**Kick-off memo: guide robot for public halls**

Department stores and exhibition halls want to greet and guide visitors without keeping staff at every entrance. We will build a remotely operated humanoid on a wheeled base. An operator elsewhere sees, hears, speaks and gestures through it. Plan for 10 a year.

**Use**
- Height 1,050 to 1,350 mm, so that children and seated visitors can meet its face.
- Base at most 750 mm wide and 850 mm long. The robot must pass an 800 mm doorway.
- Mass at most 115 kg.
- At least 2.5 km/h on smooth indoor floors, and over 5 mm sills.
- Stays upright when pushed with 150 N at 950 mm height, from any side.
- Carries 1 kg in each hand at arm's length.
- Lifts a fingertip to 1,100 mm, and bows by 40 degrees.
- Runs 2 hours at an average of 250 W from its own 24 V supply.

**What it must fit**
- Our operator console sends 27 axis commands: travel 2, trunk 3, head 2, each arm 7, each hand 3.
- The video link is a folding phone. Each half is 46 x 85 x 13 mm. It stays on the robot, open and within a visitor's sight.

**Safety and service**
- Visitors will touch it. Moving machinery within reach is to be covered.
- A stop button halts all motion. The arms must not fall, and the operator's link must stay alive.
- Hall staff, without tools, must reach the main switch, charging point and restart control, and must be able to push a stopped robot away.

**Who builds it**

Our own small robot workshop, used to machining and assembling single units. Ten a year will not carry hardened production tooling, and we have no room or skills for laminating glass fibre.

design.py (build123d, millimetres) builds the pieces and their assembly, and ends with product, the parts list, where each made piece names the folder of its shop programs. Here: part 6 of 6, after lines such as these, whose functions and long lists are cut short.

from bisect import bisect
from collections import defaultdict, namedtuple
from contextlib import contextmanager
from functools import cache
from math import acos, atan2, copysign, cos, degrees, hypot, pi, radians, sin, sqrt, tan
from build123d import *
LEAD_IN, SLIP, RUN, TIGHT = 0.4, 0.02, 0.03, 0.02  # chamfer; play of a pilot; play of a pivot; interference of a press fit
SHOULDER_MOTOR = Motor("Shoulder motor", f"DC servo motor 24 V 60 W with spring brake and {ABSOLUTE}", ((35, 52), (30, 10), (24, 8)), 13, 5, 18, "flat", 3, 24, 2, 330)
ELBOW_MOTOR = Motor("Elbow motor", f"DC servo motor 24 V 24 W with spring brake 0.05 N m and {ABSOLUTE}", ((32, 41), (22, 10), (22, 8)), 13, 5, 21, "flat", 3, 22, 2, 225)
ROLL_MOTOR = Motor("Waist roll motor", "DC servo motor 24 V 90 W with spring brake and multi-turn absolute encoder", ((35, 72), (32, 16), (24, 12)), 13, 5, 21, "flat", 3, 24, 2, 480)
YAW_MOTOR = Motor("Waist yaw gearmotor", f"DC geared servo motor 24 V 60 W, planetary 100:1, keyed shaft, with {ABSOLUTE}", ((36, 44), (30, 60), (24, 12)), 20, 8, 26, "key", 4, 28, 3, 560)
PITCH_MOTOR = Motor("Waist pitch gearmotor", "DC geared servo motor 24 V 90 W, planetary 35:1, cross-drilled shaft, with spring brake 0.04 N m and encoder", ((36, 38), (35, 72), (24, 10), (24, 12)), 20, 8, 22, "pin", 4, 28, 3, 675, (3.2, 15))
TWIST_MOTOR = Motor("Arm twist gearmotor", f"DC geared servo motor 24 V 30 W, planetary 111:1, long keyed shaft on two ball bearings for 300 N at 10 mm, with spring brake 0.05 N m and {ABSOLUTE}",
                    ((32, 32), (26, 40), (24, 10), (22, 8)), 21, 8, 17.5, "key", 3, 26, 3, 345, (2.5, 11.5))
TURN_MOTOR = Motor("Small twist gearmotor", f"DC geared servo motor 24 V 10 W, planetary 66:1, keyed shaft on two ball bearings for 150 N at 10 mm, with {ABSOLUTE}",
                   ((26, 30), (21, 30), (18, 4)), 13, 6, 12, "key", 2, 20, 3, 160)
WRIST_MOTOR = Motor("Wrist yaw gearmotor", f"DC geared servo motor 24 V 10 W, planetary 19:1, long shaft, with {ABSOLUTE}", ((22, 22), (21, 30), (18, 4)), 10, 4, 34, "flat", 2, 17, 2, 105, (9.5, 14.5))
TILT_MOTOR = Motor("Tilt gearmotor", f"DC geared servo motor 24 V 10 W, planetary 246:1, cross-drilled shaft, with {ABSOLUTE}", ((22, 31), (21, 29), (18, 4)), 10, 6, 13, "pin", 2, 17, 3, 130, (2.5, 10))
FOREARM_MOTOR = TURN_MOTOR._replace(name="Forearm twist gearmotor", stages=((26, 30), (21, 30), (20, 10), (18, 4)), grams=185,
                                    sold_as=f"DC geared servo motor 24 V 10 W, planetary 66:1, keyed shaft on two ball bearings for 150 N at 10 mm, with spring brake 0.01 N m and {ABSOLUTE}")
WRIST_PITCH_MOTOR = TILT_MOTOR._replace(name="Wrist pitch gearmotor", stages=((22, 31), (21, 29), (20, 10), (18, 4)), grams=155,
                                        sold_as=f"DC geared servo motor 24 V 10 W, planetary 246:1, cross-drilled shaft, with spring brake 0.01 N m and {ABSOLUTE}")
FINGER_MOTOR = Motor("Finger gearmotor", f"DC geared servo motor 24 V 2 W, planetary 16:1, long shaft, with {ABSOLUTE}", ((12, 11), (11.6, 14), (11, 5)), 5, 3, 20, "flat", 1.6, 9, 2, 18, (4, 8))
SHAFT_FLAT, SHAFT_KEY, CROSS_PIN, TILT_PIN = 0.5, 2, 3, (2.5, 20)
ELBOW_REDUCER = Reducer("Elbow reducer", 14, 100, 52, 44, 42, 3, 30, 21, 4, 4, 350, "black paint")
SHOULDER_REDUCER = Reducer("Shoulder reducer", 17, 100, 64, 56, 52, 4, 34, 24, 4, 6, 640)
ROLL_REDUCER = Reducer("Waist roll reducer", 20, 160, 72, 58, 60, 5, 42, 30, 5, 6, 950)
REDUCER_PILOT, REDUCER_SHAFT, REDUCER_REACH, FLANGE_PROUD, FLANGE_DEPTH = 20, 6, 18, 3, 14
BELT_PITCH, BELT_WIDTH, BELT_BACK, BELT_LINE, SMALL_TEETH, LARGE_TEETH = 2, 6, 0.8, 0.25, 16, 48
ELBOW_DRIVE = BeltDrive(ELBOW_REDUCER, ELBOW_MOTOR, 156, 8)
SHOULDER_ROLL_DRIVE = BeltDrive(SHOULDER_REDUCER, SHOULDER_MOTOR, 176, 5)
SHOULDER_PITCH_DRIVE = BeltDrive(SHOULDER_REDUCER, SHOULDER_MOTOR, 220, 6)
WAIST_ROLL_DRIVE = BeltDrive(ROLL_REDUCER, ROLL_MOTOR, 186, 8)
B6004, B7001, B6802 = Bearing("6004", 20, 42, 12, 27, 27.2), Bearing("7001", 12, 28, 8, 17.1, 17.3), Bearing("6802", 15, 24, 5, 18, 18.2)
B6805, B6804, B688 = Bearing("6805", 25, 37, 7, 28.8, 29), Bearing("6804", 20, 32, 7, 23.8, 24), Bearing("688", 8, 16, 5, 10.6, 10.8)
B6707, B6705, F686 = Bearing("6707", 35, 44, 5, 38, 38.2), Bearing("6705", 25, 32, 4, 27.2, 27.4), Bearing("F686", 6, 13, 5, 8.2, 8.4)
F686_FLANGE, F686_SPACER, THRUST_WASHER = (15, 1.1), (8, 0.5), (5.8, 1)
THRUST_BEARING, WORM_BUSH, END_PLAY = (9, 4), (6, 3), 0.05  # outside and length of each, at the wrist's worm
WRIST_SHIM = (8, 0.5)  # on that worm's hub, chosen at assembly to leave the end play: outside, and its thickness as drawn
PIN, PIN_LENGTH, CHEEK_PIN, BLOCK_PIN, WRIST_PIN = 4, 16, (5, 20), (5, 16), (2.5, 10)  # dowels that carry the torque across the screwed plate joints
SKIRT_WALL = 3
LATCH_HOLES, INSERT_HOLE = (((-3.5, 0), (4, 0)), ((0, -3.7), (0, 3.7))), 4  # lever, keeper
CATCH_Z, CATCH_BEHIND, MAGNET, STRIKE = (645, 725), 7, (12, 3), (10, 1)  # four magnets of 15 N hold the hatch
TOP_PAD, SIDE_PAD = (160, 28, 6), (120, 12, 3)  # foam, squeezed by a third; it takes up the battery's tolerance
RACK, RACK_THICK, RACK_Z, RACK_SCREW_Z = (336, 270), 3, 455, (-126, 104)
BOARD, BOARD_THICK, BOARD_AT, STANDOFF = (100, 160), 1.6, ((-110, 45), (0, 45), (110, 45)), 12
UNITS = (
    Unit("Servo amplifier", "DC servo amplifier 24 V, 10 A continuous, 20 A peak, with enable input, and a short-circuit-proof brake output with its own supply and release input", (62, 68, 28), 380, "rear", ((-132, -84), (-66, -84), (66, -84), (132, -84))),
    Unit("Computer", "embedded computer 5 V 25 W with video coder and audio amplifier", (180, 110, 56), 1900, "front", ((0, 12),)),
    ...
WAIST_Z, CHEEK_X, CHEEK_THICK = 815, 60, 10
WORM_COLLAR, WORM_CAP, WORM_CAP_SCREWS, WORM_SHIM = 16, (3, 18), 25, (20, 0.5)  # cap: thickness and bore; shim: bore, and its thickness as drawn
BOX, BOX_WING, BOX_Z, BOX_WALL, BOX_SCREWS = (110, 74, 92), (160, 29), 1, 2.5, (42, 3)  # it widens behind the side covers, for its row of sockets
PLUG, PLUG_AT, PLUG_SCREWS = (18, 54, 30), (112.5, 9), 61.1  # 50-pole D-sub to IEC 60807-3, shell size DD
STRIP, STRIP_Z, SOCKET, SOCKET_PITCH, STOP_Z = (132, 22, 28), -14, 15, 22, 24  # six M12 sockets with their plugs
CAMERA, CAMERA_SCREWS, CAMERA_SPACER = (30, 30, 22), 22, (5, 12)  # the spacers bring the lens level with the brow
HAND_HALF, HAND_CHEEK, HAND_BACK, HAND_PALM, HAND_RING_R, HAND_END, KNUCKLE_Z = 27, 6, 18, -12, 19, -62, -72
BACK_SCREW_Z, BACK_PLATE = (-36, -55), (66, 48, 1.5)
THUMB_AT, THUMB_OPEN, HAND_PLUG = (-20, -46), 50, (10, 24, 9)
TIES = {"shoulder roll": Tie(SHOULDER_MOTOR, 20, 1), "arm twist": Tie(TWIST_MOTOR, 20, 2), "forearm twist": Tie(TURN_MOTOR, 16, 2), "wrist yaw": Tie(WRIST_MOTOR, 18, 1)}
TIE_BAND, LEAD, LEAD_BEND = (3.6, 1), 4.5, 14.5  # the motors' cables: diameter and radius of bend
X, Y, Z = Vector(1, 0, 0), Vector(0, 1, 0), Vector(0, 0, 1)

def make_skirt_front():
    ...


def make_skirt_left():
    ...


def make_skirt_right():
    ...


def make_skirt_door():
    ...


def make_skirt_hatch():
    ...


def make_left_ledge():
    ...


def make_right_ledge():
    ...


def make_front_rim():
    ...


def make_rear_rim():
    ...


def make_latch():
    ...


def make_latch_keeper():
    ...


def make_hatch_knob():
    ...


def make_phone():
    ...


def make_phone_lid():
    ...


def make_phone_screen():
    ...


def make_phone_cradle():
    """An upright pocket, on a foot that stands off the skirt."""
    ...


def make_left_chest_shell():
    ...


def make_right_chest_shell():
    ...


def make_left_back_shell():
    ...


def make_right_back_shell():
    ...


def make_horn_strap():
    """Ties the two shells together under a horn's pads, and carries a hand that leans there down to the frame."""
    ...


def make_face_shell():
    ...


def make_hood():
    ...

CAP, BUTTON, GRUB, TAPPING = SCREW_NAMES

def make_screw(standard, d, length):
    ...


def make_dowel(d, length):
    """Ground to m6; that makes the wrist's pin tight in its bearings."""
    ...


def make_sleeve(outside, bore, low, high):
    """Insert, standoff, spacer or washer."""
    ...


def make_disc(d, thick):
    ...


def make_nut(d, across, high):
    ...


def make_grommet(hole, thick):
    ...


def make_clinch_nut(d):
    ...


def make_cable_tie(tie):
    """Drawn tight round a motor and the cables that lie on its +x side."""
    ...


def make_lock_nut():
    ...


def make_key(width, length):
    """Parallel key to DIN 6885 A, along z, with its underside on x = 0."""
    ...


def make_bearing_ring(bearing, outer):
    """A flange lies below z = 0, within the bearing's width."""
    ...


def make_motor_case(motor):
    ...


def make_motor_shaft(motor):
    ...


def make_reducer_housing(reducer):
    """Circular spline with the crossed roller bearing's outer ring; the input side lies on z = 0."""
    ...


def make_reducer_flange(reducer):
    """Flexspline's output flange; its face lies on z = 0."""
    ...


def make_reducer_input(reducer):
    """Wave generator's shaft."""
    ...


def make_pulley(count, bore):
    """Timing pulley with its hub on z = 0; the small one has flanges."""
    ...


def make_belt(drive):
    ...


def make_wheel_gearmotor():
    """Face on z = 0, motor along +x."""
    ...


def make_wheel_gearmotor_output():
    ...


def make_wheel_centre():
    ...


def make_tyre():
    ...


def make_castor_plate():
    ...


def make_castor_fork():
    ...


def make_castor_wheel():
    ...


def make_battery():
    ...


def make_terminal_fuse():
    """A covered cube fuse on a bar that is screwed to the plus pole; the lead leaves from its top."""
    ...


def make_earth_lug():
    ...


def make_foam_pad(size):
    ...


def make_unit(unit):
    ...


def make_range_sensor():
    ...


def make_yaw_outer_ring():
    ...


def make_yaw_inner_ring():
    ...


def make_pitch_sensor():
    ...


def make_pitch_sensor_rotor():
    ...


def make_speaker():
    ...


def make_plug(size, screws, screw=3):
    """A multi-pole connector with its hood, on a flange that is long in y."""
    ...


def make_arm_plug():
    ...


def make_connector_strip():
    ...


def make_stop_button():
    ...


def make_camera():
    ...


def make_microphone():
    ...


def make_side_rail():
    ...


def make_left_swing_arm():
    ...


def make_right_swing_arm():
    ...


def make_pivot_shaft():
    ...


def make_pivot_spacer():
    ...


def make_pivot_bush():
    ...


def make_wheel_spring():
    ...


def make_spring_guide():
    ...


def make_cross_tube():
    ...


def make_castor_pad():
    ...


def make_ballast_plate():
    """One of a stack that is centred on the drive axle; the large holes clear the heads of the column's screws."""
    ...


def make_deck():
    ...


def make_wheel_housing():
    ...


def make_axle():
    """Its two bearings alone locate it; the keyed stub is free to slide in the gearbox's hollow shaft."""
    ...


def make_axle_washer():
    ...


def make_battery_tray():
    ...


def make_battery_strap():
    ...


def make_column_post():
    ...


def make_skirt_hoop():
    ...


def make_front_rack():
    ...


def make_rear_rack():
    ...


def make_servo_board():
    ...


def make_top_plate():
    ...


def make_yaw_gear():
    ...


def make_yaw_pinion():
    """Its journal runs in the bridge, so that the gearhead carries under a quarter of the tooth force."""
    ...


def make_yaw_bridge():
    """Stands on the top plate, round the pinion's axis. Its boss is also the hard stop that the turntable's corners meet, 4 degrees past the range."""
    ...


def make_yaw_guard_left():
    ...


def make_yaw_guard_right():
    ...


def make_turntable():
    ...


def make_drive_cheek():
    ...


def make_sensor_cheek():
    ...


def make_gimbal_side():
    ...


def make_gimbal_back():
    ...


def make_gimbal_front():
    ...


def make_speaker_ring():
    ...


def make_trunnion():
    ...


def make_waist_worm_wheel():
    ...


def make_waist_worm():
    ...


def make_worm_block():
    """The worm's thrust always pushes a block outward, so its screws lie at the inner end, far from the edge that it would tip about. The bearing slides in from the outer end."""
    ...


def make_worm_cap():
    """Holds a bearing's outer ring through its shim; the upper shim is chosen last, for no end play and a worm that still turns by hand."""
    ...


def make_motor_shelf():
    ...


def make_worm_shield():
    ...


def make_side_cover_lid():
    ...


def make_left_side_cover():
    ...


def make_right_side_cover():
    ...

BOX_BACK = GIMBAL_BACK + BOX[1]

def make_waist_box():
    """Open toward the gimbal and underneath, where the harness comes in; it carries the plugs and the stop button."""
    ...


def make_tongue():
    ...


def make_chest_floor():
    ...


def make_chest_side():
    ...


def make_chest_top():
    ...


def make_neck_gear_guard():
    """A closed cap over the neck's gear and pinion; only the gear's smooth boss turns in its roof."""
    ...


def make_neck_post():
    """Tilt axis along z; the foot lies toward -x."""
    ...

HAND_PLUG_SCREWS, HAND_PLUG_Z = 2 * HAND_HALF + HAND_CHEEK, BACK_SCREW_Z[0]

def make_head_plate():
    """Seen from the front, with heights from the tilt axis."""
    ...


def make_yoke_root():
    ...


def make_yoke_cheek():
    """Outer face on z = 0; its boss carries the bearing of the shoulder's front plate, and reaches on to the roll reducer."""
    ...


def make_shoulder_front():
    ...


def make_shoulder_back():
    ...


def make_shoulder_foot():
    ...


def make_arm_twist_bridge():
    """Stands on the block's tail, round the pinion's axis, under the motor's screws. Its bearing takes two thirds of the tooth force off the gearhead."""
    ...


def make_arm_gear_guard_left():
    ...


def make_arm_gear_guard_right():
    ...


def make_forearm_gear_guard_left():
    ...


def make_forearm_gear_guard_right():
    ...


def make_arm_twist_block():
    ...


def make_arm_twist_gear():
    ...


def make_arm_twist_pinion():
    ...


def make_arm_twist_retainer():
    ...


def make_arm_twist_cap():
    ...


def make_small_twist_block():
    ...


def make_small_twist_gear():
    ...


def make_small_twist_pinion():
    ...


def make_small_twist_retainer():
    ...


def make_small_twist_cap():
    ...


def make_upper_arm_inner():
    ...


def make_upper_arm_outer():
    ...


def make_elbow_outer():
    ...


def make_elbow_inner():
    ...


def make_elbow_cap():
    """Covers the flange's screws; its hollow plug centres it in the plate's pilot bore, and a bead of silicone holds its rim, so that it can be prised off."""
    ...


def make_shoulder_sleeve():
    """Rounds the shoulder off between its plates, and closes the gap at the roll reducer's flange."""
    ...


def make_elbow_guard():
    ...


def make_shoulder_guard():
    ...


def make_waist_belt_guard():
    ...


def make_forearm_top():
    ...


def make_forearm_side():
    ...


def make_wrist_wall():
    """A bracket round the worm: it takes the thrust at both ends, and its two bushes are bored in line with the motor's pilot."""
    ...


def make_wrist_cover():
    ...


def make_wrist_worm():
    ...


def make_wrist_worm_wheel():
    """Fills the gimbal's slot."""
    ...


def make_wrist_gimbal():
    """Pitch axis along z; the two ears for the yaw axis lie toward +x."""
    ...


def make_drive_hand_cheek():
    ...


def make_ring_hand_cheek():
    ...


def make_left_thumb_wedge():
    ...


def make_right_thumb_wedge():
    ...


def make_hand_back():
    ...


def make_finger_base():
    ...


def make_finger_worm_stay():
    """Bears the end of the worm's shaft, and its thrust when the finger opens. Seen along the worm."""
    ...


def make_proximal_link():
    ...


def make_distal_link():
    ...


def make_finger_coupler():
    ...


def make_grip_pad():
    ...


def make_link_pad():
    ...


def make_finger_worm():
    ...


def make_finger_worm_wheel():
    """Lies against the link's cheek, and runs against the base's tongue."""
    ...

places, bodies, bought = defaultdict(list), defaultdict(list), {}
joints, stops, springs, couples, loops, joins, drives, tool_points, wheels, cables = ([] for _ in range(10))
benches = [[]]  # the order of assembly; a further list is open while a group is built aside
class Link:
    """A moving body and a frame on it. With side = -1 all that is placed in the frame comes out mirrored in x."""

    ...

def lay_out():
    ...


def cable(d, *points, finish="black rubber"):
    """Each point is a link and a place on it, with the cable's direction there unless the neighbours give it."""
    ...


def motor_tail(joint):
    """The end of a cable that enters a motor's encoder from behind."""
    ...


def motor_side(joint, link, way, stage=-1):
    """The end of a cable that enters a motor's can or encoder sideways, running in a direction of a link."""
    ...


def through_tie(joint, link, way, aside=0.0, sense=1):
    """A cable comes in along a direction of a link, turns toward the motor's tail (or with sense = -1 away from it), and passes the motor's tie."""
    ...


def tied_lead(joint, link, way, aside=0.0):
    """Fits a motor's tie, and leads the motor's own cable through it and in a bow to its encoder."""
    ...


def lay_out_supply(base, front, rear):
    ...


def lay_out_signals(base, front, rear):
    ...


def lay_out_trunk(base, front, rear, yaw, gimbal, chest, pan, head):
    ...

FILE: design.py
def lay_out_arm_cables(name, side, gimbal, chest, shoulder, upper, elbow, fore, hand):
    room = lambda link: link.on(Location()).mirrored(side)
    box, bust, plug_top = room(gimbal), room(chest), HAND_PLUG_Z + HAND_PLUG[0] / 2
    socket = lambda k: (box, (SOCKET_PITCH * (k + 0.5), BOX_BACK + STRIP[2], WAIST_Z + STRIP_Z), Y)
    cable(LEAD, socket(0), (box, (36, 186, 830)), (bust, (104, 116, 900)), (bust, (96, 45, 948)), (bust, (86, -5, 972)), motor_side(f"{name} shoulder pitch", bust, -Y, 0))
    cable(LEAD, socket(1), (box, (66, 218, 775)), (box, (135, 196, 765)), (shoulder, (-49, 46, -55), -Y), *tied_lead(f"{name} shoulder roll", shoulder, X))
    bow = side < 0  # the right hand's cable stands further off its arm
    cable(7, socket(2), (box, (84, 196, 835)), (bust, (120, 156, 935)), (bust, (165, 88, 972)), (room(shoulder), (228 + 19 * bow, 56, 940 + 10 * bow)), (room(upper), (272 + 34 * bow, 10, 855 + 10 * bow)),
          (room(elbow), (320 + 16 * bow, -60, 720)), (hand, (HAND_BACK + 12, 0, 16), -Z), (hand, (HAND_BACK + BACK_PLATE[2] + 5, 0, plug_top), -Z))
    twist, turn = f"{name} arm twist", f"{name} forearm twist"
    ends = (tied_lead(twist, upper, -Y, -LEAD / 2),
            (*through_tie(twist, upper, -Y, LEAD / 2), (upper, (24, 60, -150), X), (upper, (62, 24, -147), -Y), motor_tail(f"{name} elbow")),
            tied_lead(turn, elbow, -Y, -LEAD / 2),
            (*through_tie(turn, elbow, -Y, LEAD / 2, -1), (elbow, (2, 72, -104)), (fore, (0, 92, -180), -Z), motor_tail(f"{name} wrist pitch")),
            tied_lead(f"{name} wrist yaw", fore, -Y))
    for k, end in enumerate(ends):  # the loops behind the arm, long enough for a hand above the head
        start = (box, (BOX_WING[0] / 2 + PLUG[2], PLUG_AT[0], WAIST_Z + PLUG_AT[1] + 16 - 8 * k), X)
        cable(LEAD, start, (box, (166 + 8 * k, 200 + 6 * k, 850 - 14 * k)), (room(upper), (232 + 14 * k, 245 - 4 * k, 800 - 28 * k)), *end)
    for digit, y in (("outer fingers", 8), ("index finger", -7), ("thumb", -10)):
        face, tail, _ = motor_tail(f"{name} {digit}")
        start, end = hand.point((HAND_BACK + BACK_PLATE[2] + 6, y, plug_top)), face.point(tail)
        arch = ((Link(hand.body), (start + end) / 2 + hand.way(Z) * 9),) if digit != "thumb" else ((hand, (25, -38, -14)), (face, Vector(tail) - Z * 8, Z))
        cable(2, (Link(hand.body), start, hand.way(Z)), *arch, (face, tail, Z))


def lay_out_cables(base, racks, yaw, gimbal, chest, pan, head, arms):
    lay_out_supply(base, racks["front"], racks["rear"])
    lay_out_signals(base, racks["front"], racks["rear"])
    lay_out_trunk(base, racks["front"], racks["rear"], yaw, gimbal, chest, pan, head)
    for (name, links), side in zip(arms.items(), (1, -1)):
        lay_out_arm_cables(name, side, gimbal, chest, *links)


AL, SHEET_AL, STEEL, SHAFT, TOUGH, BRONZE = "aluminium 6061-T6", "aluminium 5052-H32", "mild steel S235", "steel C45", "alloy steel 42CrMo4", "phosphor bronze"
PEARL, BLUE, PALE, DARK = "#efebdc paint", "#33309a paint", "#dddcd2 paint", "black paint"

MADE = {
    ("ABS", PEARL): ("Skirt front", "Skirt left", "Skirt right", "Skirt door", "Skirt hatch"),
    ("PA12", PEARL): ("Left chest shell", "Right chest shell", "Left back shell", "Right back shell", "Face shell", "Elbow guard", "Shoulder guard", "Elbow cap", "Shoulder sleeve",
                      "Arm gear guard left", "Arm gear guard right", "Forearm gear guard left", "Forearm gear guard right"),
    ("PA12", "#3c3cc0 paint"): ("Hood",),
    ("PA12", "black plastic"): ("Left side cover", "Right side cover", "Waist box", "Phone cradle", "Worm shield", "Waist belt guard", "Yaw guard left", "Yaw guard right", "Left ledge", "Right ledge", "Neck gear guard"),
    (SHEET_AL, BLUE): ("Front rim", "Rear rim"),
    (SHEET_AL, "aluminium"): ("Skirt hoop", "Front rack", "Rear rack", "Head plate"),
    (SHEET_AL, DARK): ("Horn strap", "Side cover lid"),
    (SHEET_AL, PALE): ("Wrist cover", "Hand back"),
    (STEEL, "dark grey paint"): ("Deck", "Cross tube", "Side rail", "Castor pad"),
    ("steel DC01", "zinc steel"): ("Battery tray",),
    (STEEL, "zinc steel"): ("Battery strap", "Worm cap", "Ballast plate"),
    ("hardened shaft steel", "steel"): ("Pivot shaft",),
    ("spring steel", "steel"): ("Wheel spring",),
    ("stainless steel 304", "stainless steel"): ("Arm twist retainer", "Small twist retainer", "Finger coupler"),
    (AL, "aluminium"): ("Left swing arm", "Right swing arm", "Pivot spacer", "Spring guide", "Wheel housing", "Column post", "Top plate", "Yaw bridge", "Turntable", "Gimbal side", "Gimbal back", "Worm block", "Motor shelf", "Tongue", "Chest floor",
                        "Yoke root", "Yoke cheek", "Neck post", "Arm twist cap", "Small twist cap", "Wrist gimbal", "Finger base"),
    (AL, DARK): ("Drive cheek", "Sensor cheek", "Chest side", "Chest top"),
    (AL, PALE): ("Gimbal front", "Speaker ring", "Shoulder front", "Shoulder back", "Shoulder foot", "Arm twist block", "Arm twist bridge", "Upper arm inner", "Upper arm outer", "Elbow outer", "Elbow inner",
                 "Small twist block", "Forearm top", "Forearm side", "Wrist wall", "Drive hand cheek", "Ring hand cheek", "Proximal link", "Distal link", "Left thumb wedge", "Right thumb wedge"),
    (SHAFT, "blackened steel"): ("Axle", "Axle washer", "Trunnion", "Yaw gear", "Arm twist gear", "Small twist gear"),
    (TOUGH, "blackened steel"): ("Yaw pinion", "Arm twist pinion", "Small twist pinion", "Wrist worm", "Finger worm"),  # cut from bar that is sold hardened and tempered
    (TOUGH, "steel"): ("Waist worm",),
    (BRONZE, "bronze"): ("Finger worm stay",),
    ("rubber", "black rubber"): ("Grip pad", "Link pad"),
    ("FR4", "green"): ("Servo board",),
}

if __name__ == "__main__":
    lay_out()

    def copies(piece, name):
        return [place * piece for place in places[name]]

    assembly = Compound(children=[
        *copies(make_deck(), "Deck"),  # Deck
        *copies(make_cross_tube(), "Cross tube"),  # Cross tube
        *copies(make_side_rail(), "Side rail"),  # Side rail
        *copies(make_castor_pad(), "Castor pad"),  # Castor pad
        *copies(make_column_post(), "Column post"),  # Column post
        *copies(make_ballast_plate(), "Ballast plate"),  # Ballast plate
        *copies(make_left_swing_arm(), "Left swing arm"),  # Left swing arm
        *copies(make_right_swing_arm(), "Right swing arm"),  # Right swing arm
        *copies(make_pivot_shaft(), "Pivot shaft"),  # Pivot shaft
        *copies(make_pivot_spacer(), "Pivot spacer"),  # Pivot spacer
        *copies(make_spring_guide(), "Spring guide"),  # Spring guide
        *copies(make_wheel_spring(), "Wheel spring"),  # Wheel spring
        *copies(make_wheel_housing(), "Wheel housing"),  # Wheel housing
        *copies(make_axle(), "Axle"),  # Axle
        *copies(make_axle_washer(), "Axle washer"),  # Axle washer
        *copies(make_front_rack(), "Front rack"),  # Front rack
        *copies(make_rear_rack(), "Rear rack"),  # Rear rack
        *copies(make_servo_board(), "Servo board"),  # Servo board
        *copies(make_battery_tray(), "Battery tray"),  # Battery tray
        *copies(make_battery_strap(), "Battery strap"),  # Battery strap
        *copies(make_skirt_hoop(), "Skirt hoop"),  # Skirt hoop
        *copies(make_top_plate(), "Top plate"),  # Top plate
        *copies(make_yaw_pinion(), "Yaw pinion"),  # Yaw pinion
        *copies(make_yaw_gear(), "Yaw gear"),  # Yaw gear
        *copies(make_yaw_bridge(), "Yaw bridge"),  # Yaw bridge
        *copies(make_turntable(), "Turntable"),  # Turntable
        *copies(make_yaw_guard_left(), "Yaw guard left"),  # Yaw guard left
        *copies(make_yaw_guard_right(), "Yaw guard right"),  # Yaw guard right
        *copies(make_gimbal_back(), "Gimbal back"),  # Gimbal back
        *copies(make_waist_belt_guard(), "Waist belt guard"),  # Waist belt guard
        *copies(make_tongue(), "Tongue"),  # Tongue
        *copies(make_gimbal_side(), "Gimbal side"),  # Gimbal side
        *copies(make_trunnion(), "Trunnion"),  # Trunnion
        *copies(make_gimbal_front(), "Gimbal front"),  # Gimbal front
        *copies(make_speaker_ring(), "Speaker ring"),  # Speaker ring
        *copies(make_drive_cheek(), "Drive cheek"),  # Drive cheek
        *copies(make_sensor_cheek(), "Sensor cheek"),  # Sensor cheek
        *copies(make_worm_shield(), "Worm shield"),  # Worm shield
        *copies(make_waist_worm_wheel(), "Waist worm wheel"),  # Waist worm wheel
        *copies(make_small_twist_cap(), "Small twist cap"),  # Small twist cap
        *copies(make_waist_worm(), "Waist worm"),  # Waist worm
        *copies(make_worm_block(), "Worm block"),  # Worm block
        *copies(make_worm_cap(), "Worm cap"),  # Worm cap
        *copies(make_motor_shelf(), "Motor shelf"),  # Motor shelf
        *copies(make_left_side_cover(), "Left side cover"),  # Left side cover
        *copies(make_right_side_cover(), "Right side cover"),  # Right side cover
        *copies(make_side_cover_lid(), "Side cover lid"),  # Side cover lid
        *copies(make_waist_box(), "Waist box"),  # Waist box
        *copies(make_skirt_front(), "Skirt front"),  # Skirt front
        *copies(make_phone_cradle(), "Phone cradle"),  # Phone cradle
        *copies(make_skirt_left(), "Skirt left"),  # Skirt left
        *copies(make_left_ledge(), "Left ledge"),  # Left ledge
        *copies(make_skirt_right(), "Skirt right"),  # Skirt right
        *copies(make_right_ledge(), "Right ledge"),  # Right ledge
        *copies(make_skirt_door(), "Skirt door"),  # Skirt door
        *copies(make_skirt_hatch(), "Skirt hatch"),  # Skirt hatch
        *copies(make_front_rim(), "Front rim"),  # Front rim
        *copies(make_rear_rim(), "Rear rim"),  # Rear rim
        *copies(make_chest_floor(), "Chest floor"),  # Chest floor
        *copies(make_chest_side(), "Chest side"),  # Chest side
        *copies(make_yoke_root(), "Yoke root"),  # Yoke root
        *copies(make_chest_top(), "Chest top"),  # Chest top
        *copies(make_small_twist_retainer(), "Small twist retainer"),  # Small twist retainer
        *copies(make_small_twist_pinion(), "Small twist pinion"),  # Small twist pinion
        *copies(make_small_twist_gear(), "Small twist gear"),  # Small twist gear
        *copies(make_neck_gear_guard(), "Neck gear guard"),  # Neck gear guard
        *copies(make_left_chest_shell(), "Left chest shell"),  # Left chest shell
        *copies(make_right_chest_shell(), "Right chest shell"),  # Right chest shell
        *copies(make_horn_strap(), "Horn strap"),  # Horn strap
        *copies(make_left_back_shell(), "Left back shell"),  # Left back shell
        *copies(make_right_back_shell(), "Right back shell"),  # Right back shell
        *copies(make_neck_post(), "Neck post"),  # Neck post
        *copies(make_ring_hand_cheek(), "Ring hand cheek"),  # Ring hand cheek
        *copies(make_drive_hand_cheek(), "Drive hand cheek"),  # Drive hand cheek
        *copies(make_head_plate(), "Head plate"),  # Head plate
        *copies(make_face_shell(), "Face shell"),  # Face shell
        *copies(make_hood(), "Hood"),  # Hood
        *copies(make_arm_twist_block(), "Arm twist block"),  # Arm twist block
        *copies(make_arm_twist_retainer(), "Arm twist retainer"),  # Arm twist retainer
        *copies(make_arm_twist_pinion(), "Arm twist pinion"),  # Arm twist pinion
        *copies(make_arm_twist_gear(), "Arm twist gear"),  # Arm twist gear
        *copies(make_arm_twist_cap(), "Arm twist cap"),  # Arm twist cap
        *copies(make_arm_twist_bridge(), "Arm twist bridge"),  # Arm twist bridge
        *copies(make_shoulder_foot(), "Shoulder foot"),  # Shoulder foot
        *copies(make_shoulder_back(), "Shoulder back"),  # Shoulder back
        *copies(make_shoulder_guard(), "Shoulder guard"),  # Shoulder guard
        *copies(make_shoulder_sleeve(), "Shoulder sleeve"),  # Shoulder sleeve
        *copies(make_shoulder_front(), "Shoulder front"),  # Shoulder front
        *copies(make_yoke_cheek(), "Yoke cheek"),  # Yoke cheek
        *copies(make_upper_arm_inner(), "Upper arm inner"),  # Upper arm inner
        *copies(make_elbow_guard(), "Elbow guard"),  # Elbow guard
        *copies(make_upper_arm_outer(), "Upper arm outer"),  # Upper arm outer
        *copies(make_arm_gear_guard_left(), "Arm gear guard left"),  # Arm gear guard left
        *copies(make_arm_gear_guard_right(), "Arm gear guard right"),  # Arm gear guard right
        *copies(make_small_twist_block(), "Small twist block"),  # Small twist block
        *copies(make_elbow_outer(), "Elbow outer"),  # Elbow outer
        *copies(make_elbow_inner(), "Elbow inner"),  # Elbow inner
        *copies(make_elbow_cap(), "Elbow cap"),  # Elbow cap
        *copies(make_forearm_gear_guard_left(), "Forearm gear guard left"),  # Forearm gear guard left
        *copies(make_forearm_gear_guard_right(), "Forearm gear guard right"),  # Forearm gear guard right
        *copies(make_forearm_top(), "Forearm top"),  # Forearm top
        *copies(make_forearm_side(), "Forearm side"),  # Forearm side
        *copies(make_wrist_gimbal(), "Wrist gimbal"),  # Wrist gimbal
        *copies(make_left_thumb_wedge(), "Left thumb wedge"),  # Left thumb wedge
        *copies(make_wrist_worm_wheel(), "Wrist worm wheel"),  # Wrist worm wheel
        *copies(make_finger_base(), "Finger base"),  # Finger base
        *copies(make_finger_worm(), "Finger worm"),  # Finger worm
        *copies(make_finger_worm_stay(), "Finger worm stay"),  # Finger worm stay
        *copies(make_finger_worm_wheel(), "Finger worm wheel"),  # Finger worm wheel
        *copies(make_finger_coupler(), "Finger coupler"),  # Finger coupler
        *copies(make_distal_link(), "Distal link"),  # Distal link
        *copies(make_grip_pad(), "Grip pad"),  # Grip pad
        *copies(make_link_pad(), "Link pad"),  # Link pad
        *copies(make_proximal_link(), "Proximal link"),  # Proximal link
        *copies(make_hand_back(), "Hand back"),  # Hand back
        *copies(make_wrist_wall(), "Wrist wall"),  # Wrist wall
        *copies(make_wrist_worm(), "Wrist worm"),  # Wrist worm
        *copies(make_wrist_cover(), "Wrist cover"),  # Wrist cover
        *copies(make_right_thumb_wedge(), "Right thumb wedge"),  # Right thumb wedge
        *copies(make_castor_plate(), "Castor plate"),  # Castor plate
        *copies(make_castor_fork(), "Castor fork"),  # Castor fork
        *copies(make_castor_wheel(), "Castor wheel"),  # Castor wheel
        *copies(make_range_sensor(), "Range sensor"),  # Range sensor
        *copies(make_pivot_bush(), "Pivot bush"),  # Pivot bush
        *copies(make_wheel_gearmotor(), "Wheel gearmotor"),  # Wheel gearmotor
        *copies(make_wheel_gearmotor_output(), "Wheel gearmotor output"),  # Wheel gearmotor output
        *copies(make_bearing_ring(B6004, outer=True), "Bearing 6004 outer ring"),  # Bearing 6004 outer ring
        *copies(make_bearing_ring(B6004, outer=False), "Bearing 6004 inner ring"),  # Bearing 6004 inner ring
        *copies(make_key(5, 32), "Key 5x5x32"),  # Key 5x5x32
        *copies(make_key(6, 32), "Key 6x6x32"),  # Key 6x6x32
        *copies(make_wheel_centre(), "Wheel centre"),  # Wheel centre
        *copies(make_tyre(), "Tyre"),  # Tyre
        *copies(make_lock_nut(), "Lock nut M12"),  # Lock nut M12
        *copies(make_unit(UNITS[4]), "Contactor"),  # Contactor
        *copies(make_clinch_nut(4), "Clinch nut M4"),  # Clinch nut M4
        *copies(make_grommet(18, RACK_THICK), "Grommet 18"),  # Grommet 18
        *copies(make_unit(UNITS[1]), "Computer"),  # Computer
        *copies(make_unit(UNITS[2]), "Converter 12 V"),  # Converter 12 V
        *copies(make_unit(UNITS[3]), "Converter 5 V"),  # Converter 5 V
        *copies(make_sleeve(4.2, 3, 0, STANDOFF), "Standoff"),  # Standoff
        *copies(make_grommet(34, RACK_THICK), "Grommet 34"),  # Grommet 34
        *copies(make_unit(UNITS[0]), "Servo amplifier"),  # Servo amplifier
        *copies(make_unit(UNITS[6]), "Distribution block"),  # Distribution block
        *copies(make_foam_pad(SIDE_PAD), "Battery side pad"),  # Battery side pad
        *copies(make_battery(), "Battery"),  # Battery
        *copies(make_terminal_fuse(), "Terminal fuse"),  # Terminal fuse
        *copies(make_foam_pad(TOP_PAD), "Battery top pad"),  # Battery top pad
        *copies(make_unit(UNITS[5]), "Main switch"),  # Main switch
        *copies(make_unit(UNITS[7]), "Charge socket"),  # Charge socket
        *copies(make_unit(UNITS[8]), "Control fuses"),  # Control fuses
        *copies(make_unit(UNITS[9]), "Brake release switch"),  # Brake release switch
        *copies(make_unit(UNITS[10]), "Stop relay"),  # Stop relay
        *copies(make_unit(UNITS[11]), "Reset button"),  # Reset button
        *copies(make_earth_lug(), "Earth lug"),  # Earth lug
        *copies(make_motor_case(YAW_MOTOR), "Waist yaw gearmotor case"),  # Waist yaw gearmotor case
        *copies(make_motor_shaft(YAW_MOTOR), "Waist yaw gearmotor shaft"),  # Waist yaw gearmotor shaft
        *copies(make_yaw_outer_ring(), "Yaw ring outer"),  # Yaw ring outer
        *copies(make_yaw_inner_ring(), "Yaw ring inner"),  # Yaw ring inner
        *copies(make_bearing_ring(B6802, outer=True), "Bearing 6802 outer ring"),  # Bearing 6802 outer ring
        *copies(make_bearing_ring(B6802, outer=False), "Bearing 6802 inner ring"),  # Bearing 6802 inner ring
        *copies(make_grommet(10, WAIST_ROLL_DRIVE.plate), "Grommet 10"),  # Grommet 10
        *copies(make_reducer_housing(ROLL_REDUCER), "Waist roll reducer housing"),  # Waist roll reducer housing
        *copies(make_reducer_flange(ROLL_REDUCER), "Waist roll reducer flange"),  # Waist roll reducer flange
        *copies(make_reducer_input(ROLL_REDUCER), "Waist roll reducer wave generator"),  # Waist roll reducer wave generator
        *copies(make_motor_case(ROLL_MOTOR), "Waist roll motor case"),  # Waist roll motor case
        *copies(make_motor_shaft(ROLL_MOTOR), "Waist roll motor shaft"),  # Waist roll motor shaft
        *copies(make_pulley(LARGE_TEETH, REDUCER_SHAFT), "Pulley 48 teeth"),  # Pulley 48 teeth
        *copies(make_pulley(SMALL_TEETH, SHOULDER_MOTOR.shaft), "Pulley 16 teeth"),  # Pulley 16 teeth
        *copies(make_belt(WAIST_ROLL_DRIVE), "Timing belt 186"),  # Timing belt 186
        *copies(make_dowel(4, 16), "Dowel 4x16"),  # Dowel 4x16
        *copies(make_speaker(), "Speaker"),  # Speaker
        *copies(make_bearing_ring(B6804, outer=True), "Bearing 6804 outer ring"),  # Bearing 6804 outer ring
        *copies(make_bearing_ring(B6804, outer=False), "Bearing 6804 inner ring"),  # Bearing 6804 inner ring
        *copies(make_dowel(5, 20), "Dowel 5x20"),  # Dowel 5x20
        *copies(make_dowel(*BLOCK_PIN), "Dowel 5x16"),  # Dowel 5x16
        *copies(make_bearing_ring(B7001, outer=True), "Bearing 7001 outer ring"),  # Bearing 7001 outer ring
        *copies(make_bearing_ring(B7001, outer=False), "Bearing 7001 inner ring"),  # Bearing 7001 inner ring
        *copies(make_sleeve(B7001.d, WORM_SHIM[0], 0, WORM_SHIM[1]), "Worm shim"),  # Worm shim
        *copies(make_motor_case(PITCH_MOTOR), "Waist pitch gearmotor case"),  # Waist pitch gearmotor case
        *copies(make_motor_shaft(PITCH_MOTOR), "Waist pitch gearmotor shaft"),  # Waist pitch gearmotor shaft
        *copies(make_dowel(3, 12), "Dowel 3x12"),  # Dowel 3x12
        *copies(make_pitch_sensor(), "Pitch sensor"),  # Pitch sensor
        *copies(make_pitch_sensor_rotor(), "Pitch sensor rotor"),  # Pitch sensor rotor
        *copies(make_arm_plug(), "Arm plug"),  # Arm plug
        *copies(make_nut(3, 5.5, 2.4), "Nut M3"),  # Nut M3
        *copies(make_connector_strip(), "Connector strip"),  # Connector strip
        *copies(make_stop_button(), "Stop button"),  # Stop button
        *copies(make_nut(16, 20, 4), "Stop button nut"),  # Stop button nut
        *copies(make_sleeve(INSERT_HOLE, 3, -SKIRT_WALL, 0), "Insert M3x3"),  # Insert M3x3
        *copies(make_disc(*MAGNET), "Hatch magnet"),  # Hatch magnet
        *copies(make_disc(*STRIKE), "Hatch strike"),  # Hatch strike
        *copies(make_hatch_knob(), "Hatch knob"),  # Hatch knob
        *copies(make_latch(), "Latch"),  # Latch
        *copies(make_latch_keeper(), "Latch keeper"),  # Latch keeper
        *copies(make_phone(), "Phone"),  # Phone
        *copies(make_phone_lid(), "Phone lid"),  # Phone lid
        *copies(make_phone_screen(), "Phone screen"),  # Phone screen
        *copies(make_reducer_housing(SHOULDER_REDUCER), "Shoulder reducer housing"),  # Shoulder reducer housing
        *copies(make_reducer_flange(SHOULDER_REDUCER), "Shoulder reducer flange"),  # Shoulder reducer flange
        *copies(make_reducer_input(SHOULDER_REDUCER), "Shoulder reducer wave generator"),  # Shoulder reducer wave generator
        *copies(make_motor_case(SHOULDER_MOTOR), "Shoulder motor case"),  # Shoulder motor case
        *copies(make_motor_shaft(SHOULDER_MOTOR), "Shoulder motor shaft"),  # Shoulder motor shaft
        *copies(make_belt(SHOULDER_PITCH_DRIVE), "Timing belt 220"),  # Timing belt 220
        *copies(make_motor_case(TURN_MOTOR), "Small twist gearmotor case"),  # Small twist gearmotor case
        *copies(make_motor_shaft(TURN_MOTOR), "Small twist gearmotor shaft"),  # Small twist gearmotor shaft
        *copies(make_motor_case(FOREARM_MOTOR), "Forearm twist gearmotor case"),  # Forearm twist gearmotor case
        *copies(make_motor_shaft(FOREARM_MOTOR), "Forearm twist gearmotor shaft"),  # Forearm twist gearmotor shaft
        *copies(make_motor_case(TILT_MOTOR), "Tilt gearmotor case"),  # Tilt gearmotor case
        *copies(make_motor_shaft(TILT_MOTOR), "Tilt gearmotor shaft"),  # Tilt gearmotor shaft
        *copies(make_motor_case(WRIST_PITCH_MOTOR), "Wrist pitch gearmotor case"),  # Wrist pitch gearmotor case
        *copies(make_motor_shaft(WRIST_PITCH_MOTOR), "Wrist pitch gearmotor shaft"),  # Wrist pitch gearmotor shaft
        *copies(make_bearing_ring(B6705, outer=True), "Bearing 6705 outer ring"),  # Bearing 6705 outer ring
        *copies(make_bearing_ring(B6705, outer=False), "Bearing 6705 inner ring"),  # Bearing 6705 inner ring
        *copies(make_camera(), "Camera"),  # Camera
        *copies(make_sleeve(CAMERA_SPACER[0], 2.7, 0, CAMERA_SPACER[1]), "Camera spacer"),  # Camera spacer
        *copies(make_microphone(), "Microphone"),  # Microphone
        *copies(make_sleeve(INSERT_HOLE, 3, -6, 0), "Insert M3x6"),  # Insert M3x6
        *copies(make_bearing_ring(B6805, outer=True), "Bearing 6805 outer ring"),  # Bearing 6805 outer ring
        *copies(make_bearing_ring(B6805, outer=False), "Bearing 6805 inner ring"),  # Bearing 6805 inner ring
        *copies(make_bearing_ring(B688, outer=True), "Bearing 688 outer ring"),  # Bearing 688 outer ring
        *copies(make_bearing_ring(B688, outer=False), "Bearing 688 inner ring"),  # Bearing 688 inner ring
        *copies(make_motor_case(TWIST_MOTOR), "Arm twist gearmotor case"),  # Arm twist gearmotor case
        *copies(make_motor_shaft(TWIST_MOTOR), "Arm twist gearmotor shaft"),  # Arm twist gearmotor shaft
        *copies(make_belt(SHOULDER_ROLL_DRIVE), "Timing belt 176"),  # Timing belt 176
        *copies(make_bearing_ring(B6707, outer=True), "Bearing 6707 outer ring"),  # Bearing 6707 outer ring
        *copies(make_bearing_ring(B6707, outer=False), "Bearing 6707 inner ring"),  # Bearing 6707 inner ring
        *copies(make_reducer_housing(ELBOW_REDUCER), "Elbow reducer housing"),  # Elbow reducer housing
        *copies(make_reducer_flange(ELBOW_REDUCER), "Elbow reducer flange"),  # Elbow reducer flange
        *copies(make_reducer_input(ELBOW_REDUCER), "Elbow reducer wave generator"),  # Elbow reducer wave generator
        *copies(make_motor_case(ELBOW_MOTOR), "Elbow motor case"),  # Elbow motor case
        *copies(make_motor_shaft(ELBOW_MOTOR), "Elbow motor shaft"),  # Elbow motor shaft
        *copies(make_belt(ELBOW_DRIVE), "Timing belt 156"),  # Timing belt 156
        *copies(make_bearing_ring(F686, outer=True), "Bearing F686 outer ring"),  # Bearing F686 outer ring
        *copies(make_bearing_ring(F686, outer=False), "Bearing F686 inner ring"),  # Bearing F686 inner ring
        *copies(make_dowel(6, 45), "Dowel 6x45"),  # Dowel 6x45
        *copies(make_sleeve(F686_SPACER[0], F686.bore + 0.1, 0, F686_SPACER[1]), "Bearing spacer"),  # Bearing spacer
        *copies(make_dowel(2.5, 6), "Dowel 2.5x6"),  # Dowel 2.5x6
        *copies(make_dowel(*WRIST_PIN), "Dowel 2.5x10"),  # Dowel 2.5x10
        *copies(make_dowel(*TILT_PIN), "Dowel 2.5x20"),  # Dowel 2.5x20
        *copies(make_motor_case(FINGER_MOTOR), "Finger gearmotor case"),  # Finger gearmotor case
        *copies(make_motor_shaft(FINGER_MOTOR), "Finger gearmotor shaft"),  # Finger gearmotor shaft
        *copies(make_sleeve(THRUST_WASHER[0], FINGER_MOTOR.shaft + 0.1, 0, THRUST_WASHER[1]), "Thrust washer"),  # Thrust washer
        *copies(make_dowel(3, 16), "Dowel 3x16"),  # Dowel 3x16
        *copies(make_dowel(4, 35), "Dowel 4x35"),  # Dowel 4x35
        *copies(make_plug(HAND_PLUG, HAND_PLUG_SCREWS, 2.5), "Hand plug"),  # Hand plug
        *copies(make_sleeve(WORM_BUSH[0], WRIST_MOTOR.shaft + RUN, 0, WORM_BUSH[1]), "Worm bush"),  # Worm bush
        *copies(make_sleeve(THRUST_BEARING[0], WRIST_MOTOR.shaft + SLIP, 0, THRUST_BEARING[1]), "Thrust bearing"),  # Thrust bearing
        *copies(make_sleeve(WRIST_SHIM[0], WRIST_MOTOR.shaft + SLIP, 0, WRIST_SHIM[1]), "Wrist worm shim"),  # Wrist worm shim
        *copies(make_motor_case(WRIST_MOTOR), "Wrist yaw gearmotor case"),  # Wrist yaw gearmotor case
        *copies(make_motor_shaft(WRIST_MOTOR), "Wrist yaw gearmotor shaft"),  # Wrist yaw gearmotor shaft
        *copies(make_cable_tie(TIES["shoulder roll"]), "Shoulder roll tie"),  # Shoulder roll tie
        *copies(make_cable_tie(TIES["arm twist"]), "Arm twist tie"),  # Arm twist tie
        *copies(make_cable_tie(TIES["forearm twist"]), "Forearm twist tie"),  # Forearm twist tie
        *copies(make_cable_tie(TIES["wrist yaw"]), "Wrist yaw tie"),  # Wrist yaw tie
        *copies(make_screw(BUTTON, 2.5, 6), "Button screw M2.5x6"),  # Button screw M2.5x6
        *copies(make_screw(BUTTON, 2.5, 8), "Button screw M2.5x8"),  # Button screw M2.5x8
        *copies(make_screw(BUTTON, 2.5, 10), "Button screw M2.5x10"),  # Button screw M2.5x10
        *copies(make_screw(BUTTON, 3, 4), "Button screw M3x4"),  # Button screw M3x4
        *copies(make_screw(BUTTON, 3, 6), "Button screw M3x6"),  # Button screw M3x6
        *copies(make_screw(BUTTON, 3, 8), "Button screw M3x8"),  # Button screw M3x8
        *copies(make_screw(BUTTON, 3, 10), "Button screw M3x10"),  # Button screw M3x10
        *copies(make_screw(BUTTON, 3, 12), "Button screw M3x12"),  # Button screw M3x12
        *copies(make_screw(BUTTON, 3, 14), "Button screw M3x14"),  # Button screw M3x14
        *copies(make_screw(BUTTON, 3, 20), "Button screw M3x20"),  # Button screw M3x20
        *copies(make_screw(BUTTON, 3, 22), "Button screw M3x22"),  # Button screw M3x22
        *copies(make_screw(BUTTON, 4, 12), "Button screw M4x12"),  # Button screw M4x12
        *copies(make_screw(BUTTON, 4, 14), "Button screw M4x14"),  # Button screw M4x14
        *copies(make_screw(BUTTON, 4, 16), "Button screw M4x16"),  # Button screw M4x16
        *copies(make_screw(BUTTON, 5, 12), "Button screw M5x12"),  # Button screw M5x12
        *copies(make_screw(BUTTON, 5, 16), "Button screw M5x16"),  # Button screw M5x16
        *copies(make_screw(CAP, 1.6, 5), "Cap screw M1.6x5"),  # Cap screw M1.6x5
        *copies(make_screw(CAP, 2, 5), "Cap screw M2x5"),  # Cap screw M2x5
        *copies(make_screw(CAP, 2, 6), "Cap screw M2x6"),  # Cap screw M2x6
        *copies(make_screw(CAP, 2, 8), "Cap screw M2x8"),  # Cap screw M2x8
        *copies(make_screw(CAP, 2.5, 20), "Cap screw M2.5x20"),  # Cap screw M2.5x20
        *copies(make_screw(CAP, 3, 10), "Cap screw M3x10"),  # Cap screw M3x10
        *copies(make_screw(CAP, 3, 12), "Cap screw M3x12"),  # Cap screw M3x12
        *copies(make_screw(CAP, 3, 20), "Cap screw M3x20"),  # Cap screw M3x20
        *copies(make_screw(CAP, 3, 65), "Cap screw M3x65"),  # Cap screw M3x65
        *copies(make_screw(CAP, 4, 6), "Cap screw M4x6"),  # Cap screw M4x6
        *copies(make_screw(CAP, 4, 8), "Cap screw M4x8"),  # Cap screw M4x8
        *copies(make_screw(CAP, 4, 12), "Cap screw M4x12"),  # Cap screw M4x12
        *copies(make_screw(CAP, 4, 14), "Cap screw M4x14"),  # Cap screw M4x14
        *copies(make_screw(CAP, 4, 16), "Cap screw M4x16"),  # Cap screw M4x16
        *copies(make_screw(CAP, 4, 20), "Cap screw M4x20"),  # Cap screw M4x20
        *copies(make_screw(CAP, 4, 35), "Cap screw M4x35"),  # Cap screw M4x35
        *copies(make_screw(CAP, 4, 45), "Cap screw M4x45"),  # Cap screw M4x45
        *copies(make_screw(CAP, 5, 10), "Cap screw M5x10"),  # Cap screw M5x10
        *copies(make_screw(CAP, 5, 12), "Cap screw M5x12"),  # Cap screw M5x12
        *copies(make_screw(CAP, 5, 16), "Cap screw M5x16"),  # Cap screw M5x16
        *copies(make_screw(CAP, 5, 20), "Cap screw M5x20"),  # Cap screw M5x20
        *copies(make_screw(CAP, 5, 30), "Cap screw M5x30"),  # Cap screw M5x30
        *copies(make_screw(CAP, 5, 45), "Cap screw M5x45"),  # Cap screw M5x45
        *copies(make_screw(CAP, 6, 10), "Cap screw M6x10"),  # Cap screw M6x10
        *copies(make_screw(CAP, 6, 20), "Cap screw M6x20"),  # Cap screw M6x20
        *copies(make_screw(CAP, 6, 30), "Cap screw M6x30"),  # Cap screw M6x30
        *copies(make_screw(CAP, 6, 65), "Cap screw M6x65"),  # Cap screw M6x65
        *copies(make_screw(CAP, 8, 12), "Cap screw M8x12"),  # Cap screw M8x12
        *copies(make_screw(CAP, 8, 20), "Cap screw M8x20"),  # Cap screw M8x20
        *copies(make_screw(CAP, 8, 25), "Cap screw M8x25"),  # Cap screw M8x25
        *copies(make_screw(GRUB, 2, 2), "Set screw M2x2"),  # Set screw M2x2
        *copies(make_screw(GRUB, 2.5, 3), "Set screw M2.5x3"),  # Set screw M2.5x3
        *copies(make_screw(GRUB, 3, 4), "Set screw M3x4"),  # Set screw M3x4
        *copies(make_screw(GRUB, 3, 5), "Set screw M3x5"),  # Set screw M3x5
        *copies(make_screw(GRUB, 5, 6), "Set screw M5x6"),  # Set screw M5x6
        *copies(make_screw(TAPPING, 2.9, 6.5), "Tapping screw 2.9x6.5"),  # Tapping screw 2.9x6.5
        *copies(make_screw(TAPPING, 2.9, 9.5), "Tapping screw 2.9x9.5"),  # Tapping screw 2.9x9.5
    ])

    product = {
        "name": "TMSUK-4 remotely operated guide robot",
        "yearly": 10,
        "pieces": {**{name: {"folder": name.lower().replace(" ", "_"), "material": material, "finish": finish} for (material, finish), names in MADE.items() for name in names}, **bought},
        "bodies": dict(bodies),
        "joins": joins,
        "joints": joints,
        "stops": stops,
        "springs": springs,
        "couples": couples,
        "loops": loops,
        "drives": drives,
        "tools": tool_points,
        "rolls": {"along": [0, -1, 0], "wheels": wheels},
        "cables": cables,
        "order": benches[0],
        "show": [
            {"move": {"roll": 300, "neck pan": 25, "left shoulder pitch": 30, "right shoulder pitch": 30}, "seconds": 1.2},
            {"move": {"neck pan": 0, "neck tilt": 20, "waist pitch": 16, "left elbow": 40, "right elbow": 40, "left arm twist": -20, "right arm twist": -20}, "seconds": 1.2},
            {"move": {"waist pitch": 0, "neck tilt": -10, "left shoulder pitch": 100, "left shoulder roll": 15, "left elbow": 15, "left arm twist": 20, "left forearm twist": 70,
                      "left wrist pitch": -30, "left index finger": -15, "left outer fingers": -15, "left thumb": -20}, "seconds": 1.3},
            {"move": {"waist yaw": -35, "waist roll": -6, "neck pan": -30, "left wrist yaw": 25, "right shoulder roll": 45, "right shoulder pitch": 40, "right arm twist": 40, "right elbow": -10,
                      "right forearm twist": 60, "right wrist pitch": -25, "right wrist yaw": 15, "right outer fingers": 70, "right index finger": -15, "right thumb": 30}, "seconds": 1.4},
            {"move": {**{drive["joint"]: 0 for drive in drives if "wheel" not in drive["joint"]}, "roll": 450}, "seconds": 1.4},
        ],
        "spec": {"size": [None, None, 1200], "grams": 110000, "volts": 24, "watts": 250, "run_hours": 2,
                 "loads": [{"on": tool["on"], "newtons": round(9.81 * tool["payload_kg"]), "way": [0, 0, -1], "at": tool["at"]} for tool in tool_points]},
    }
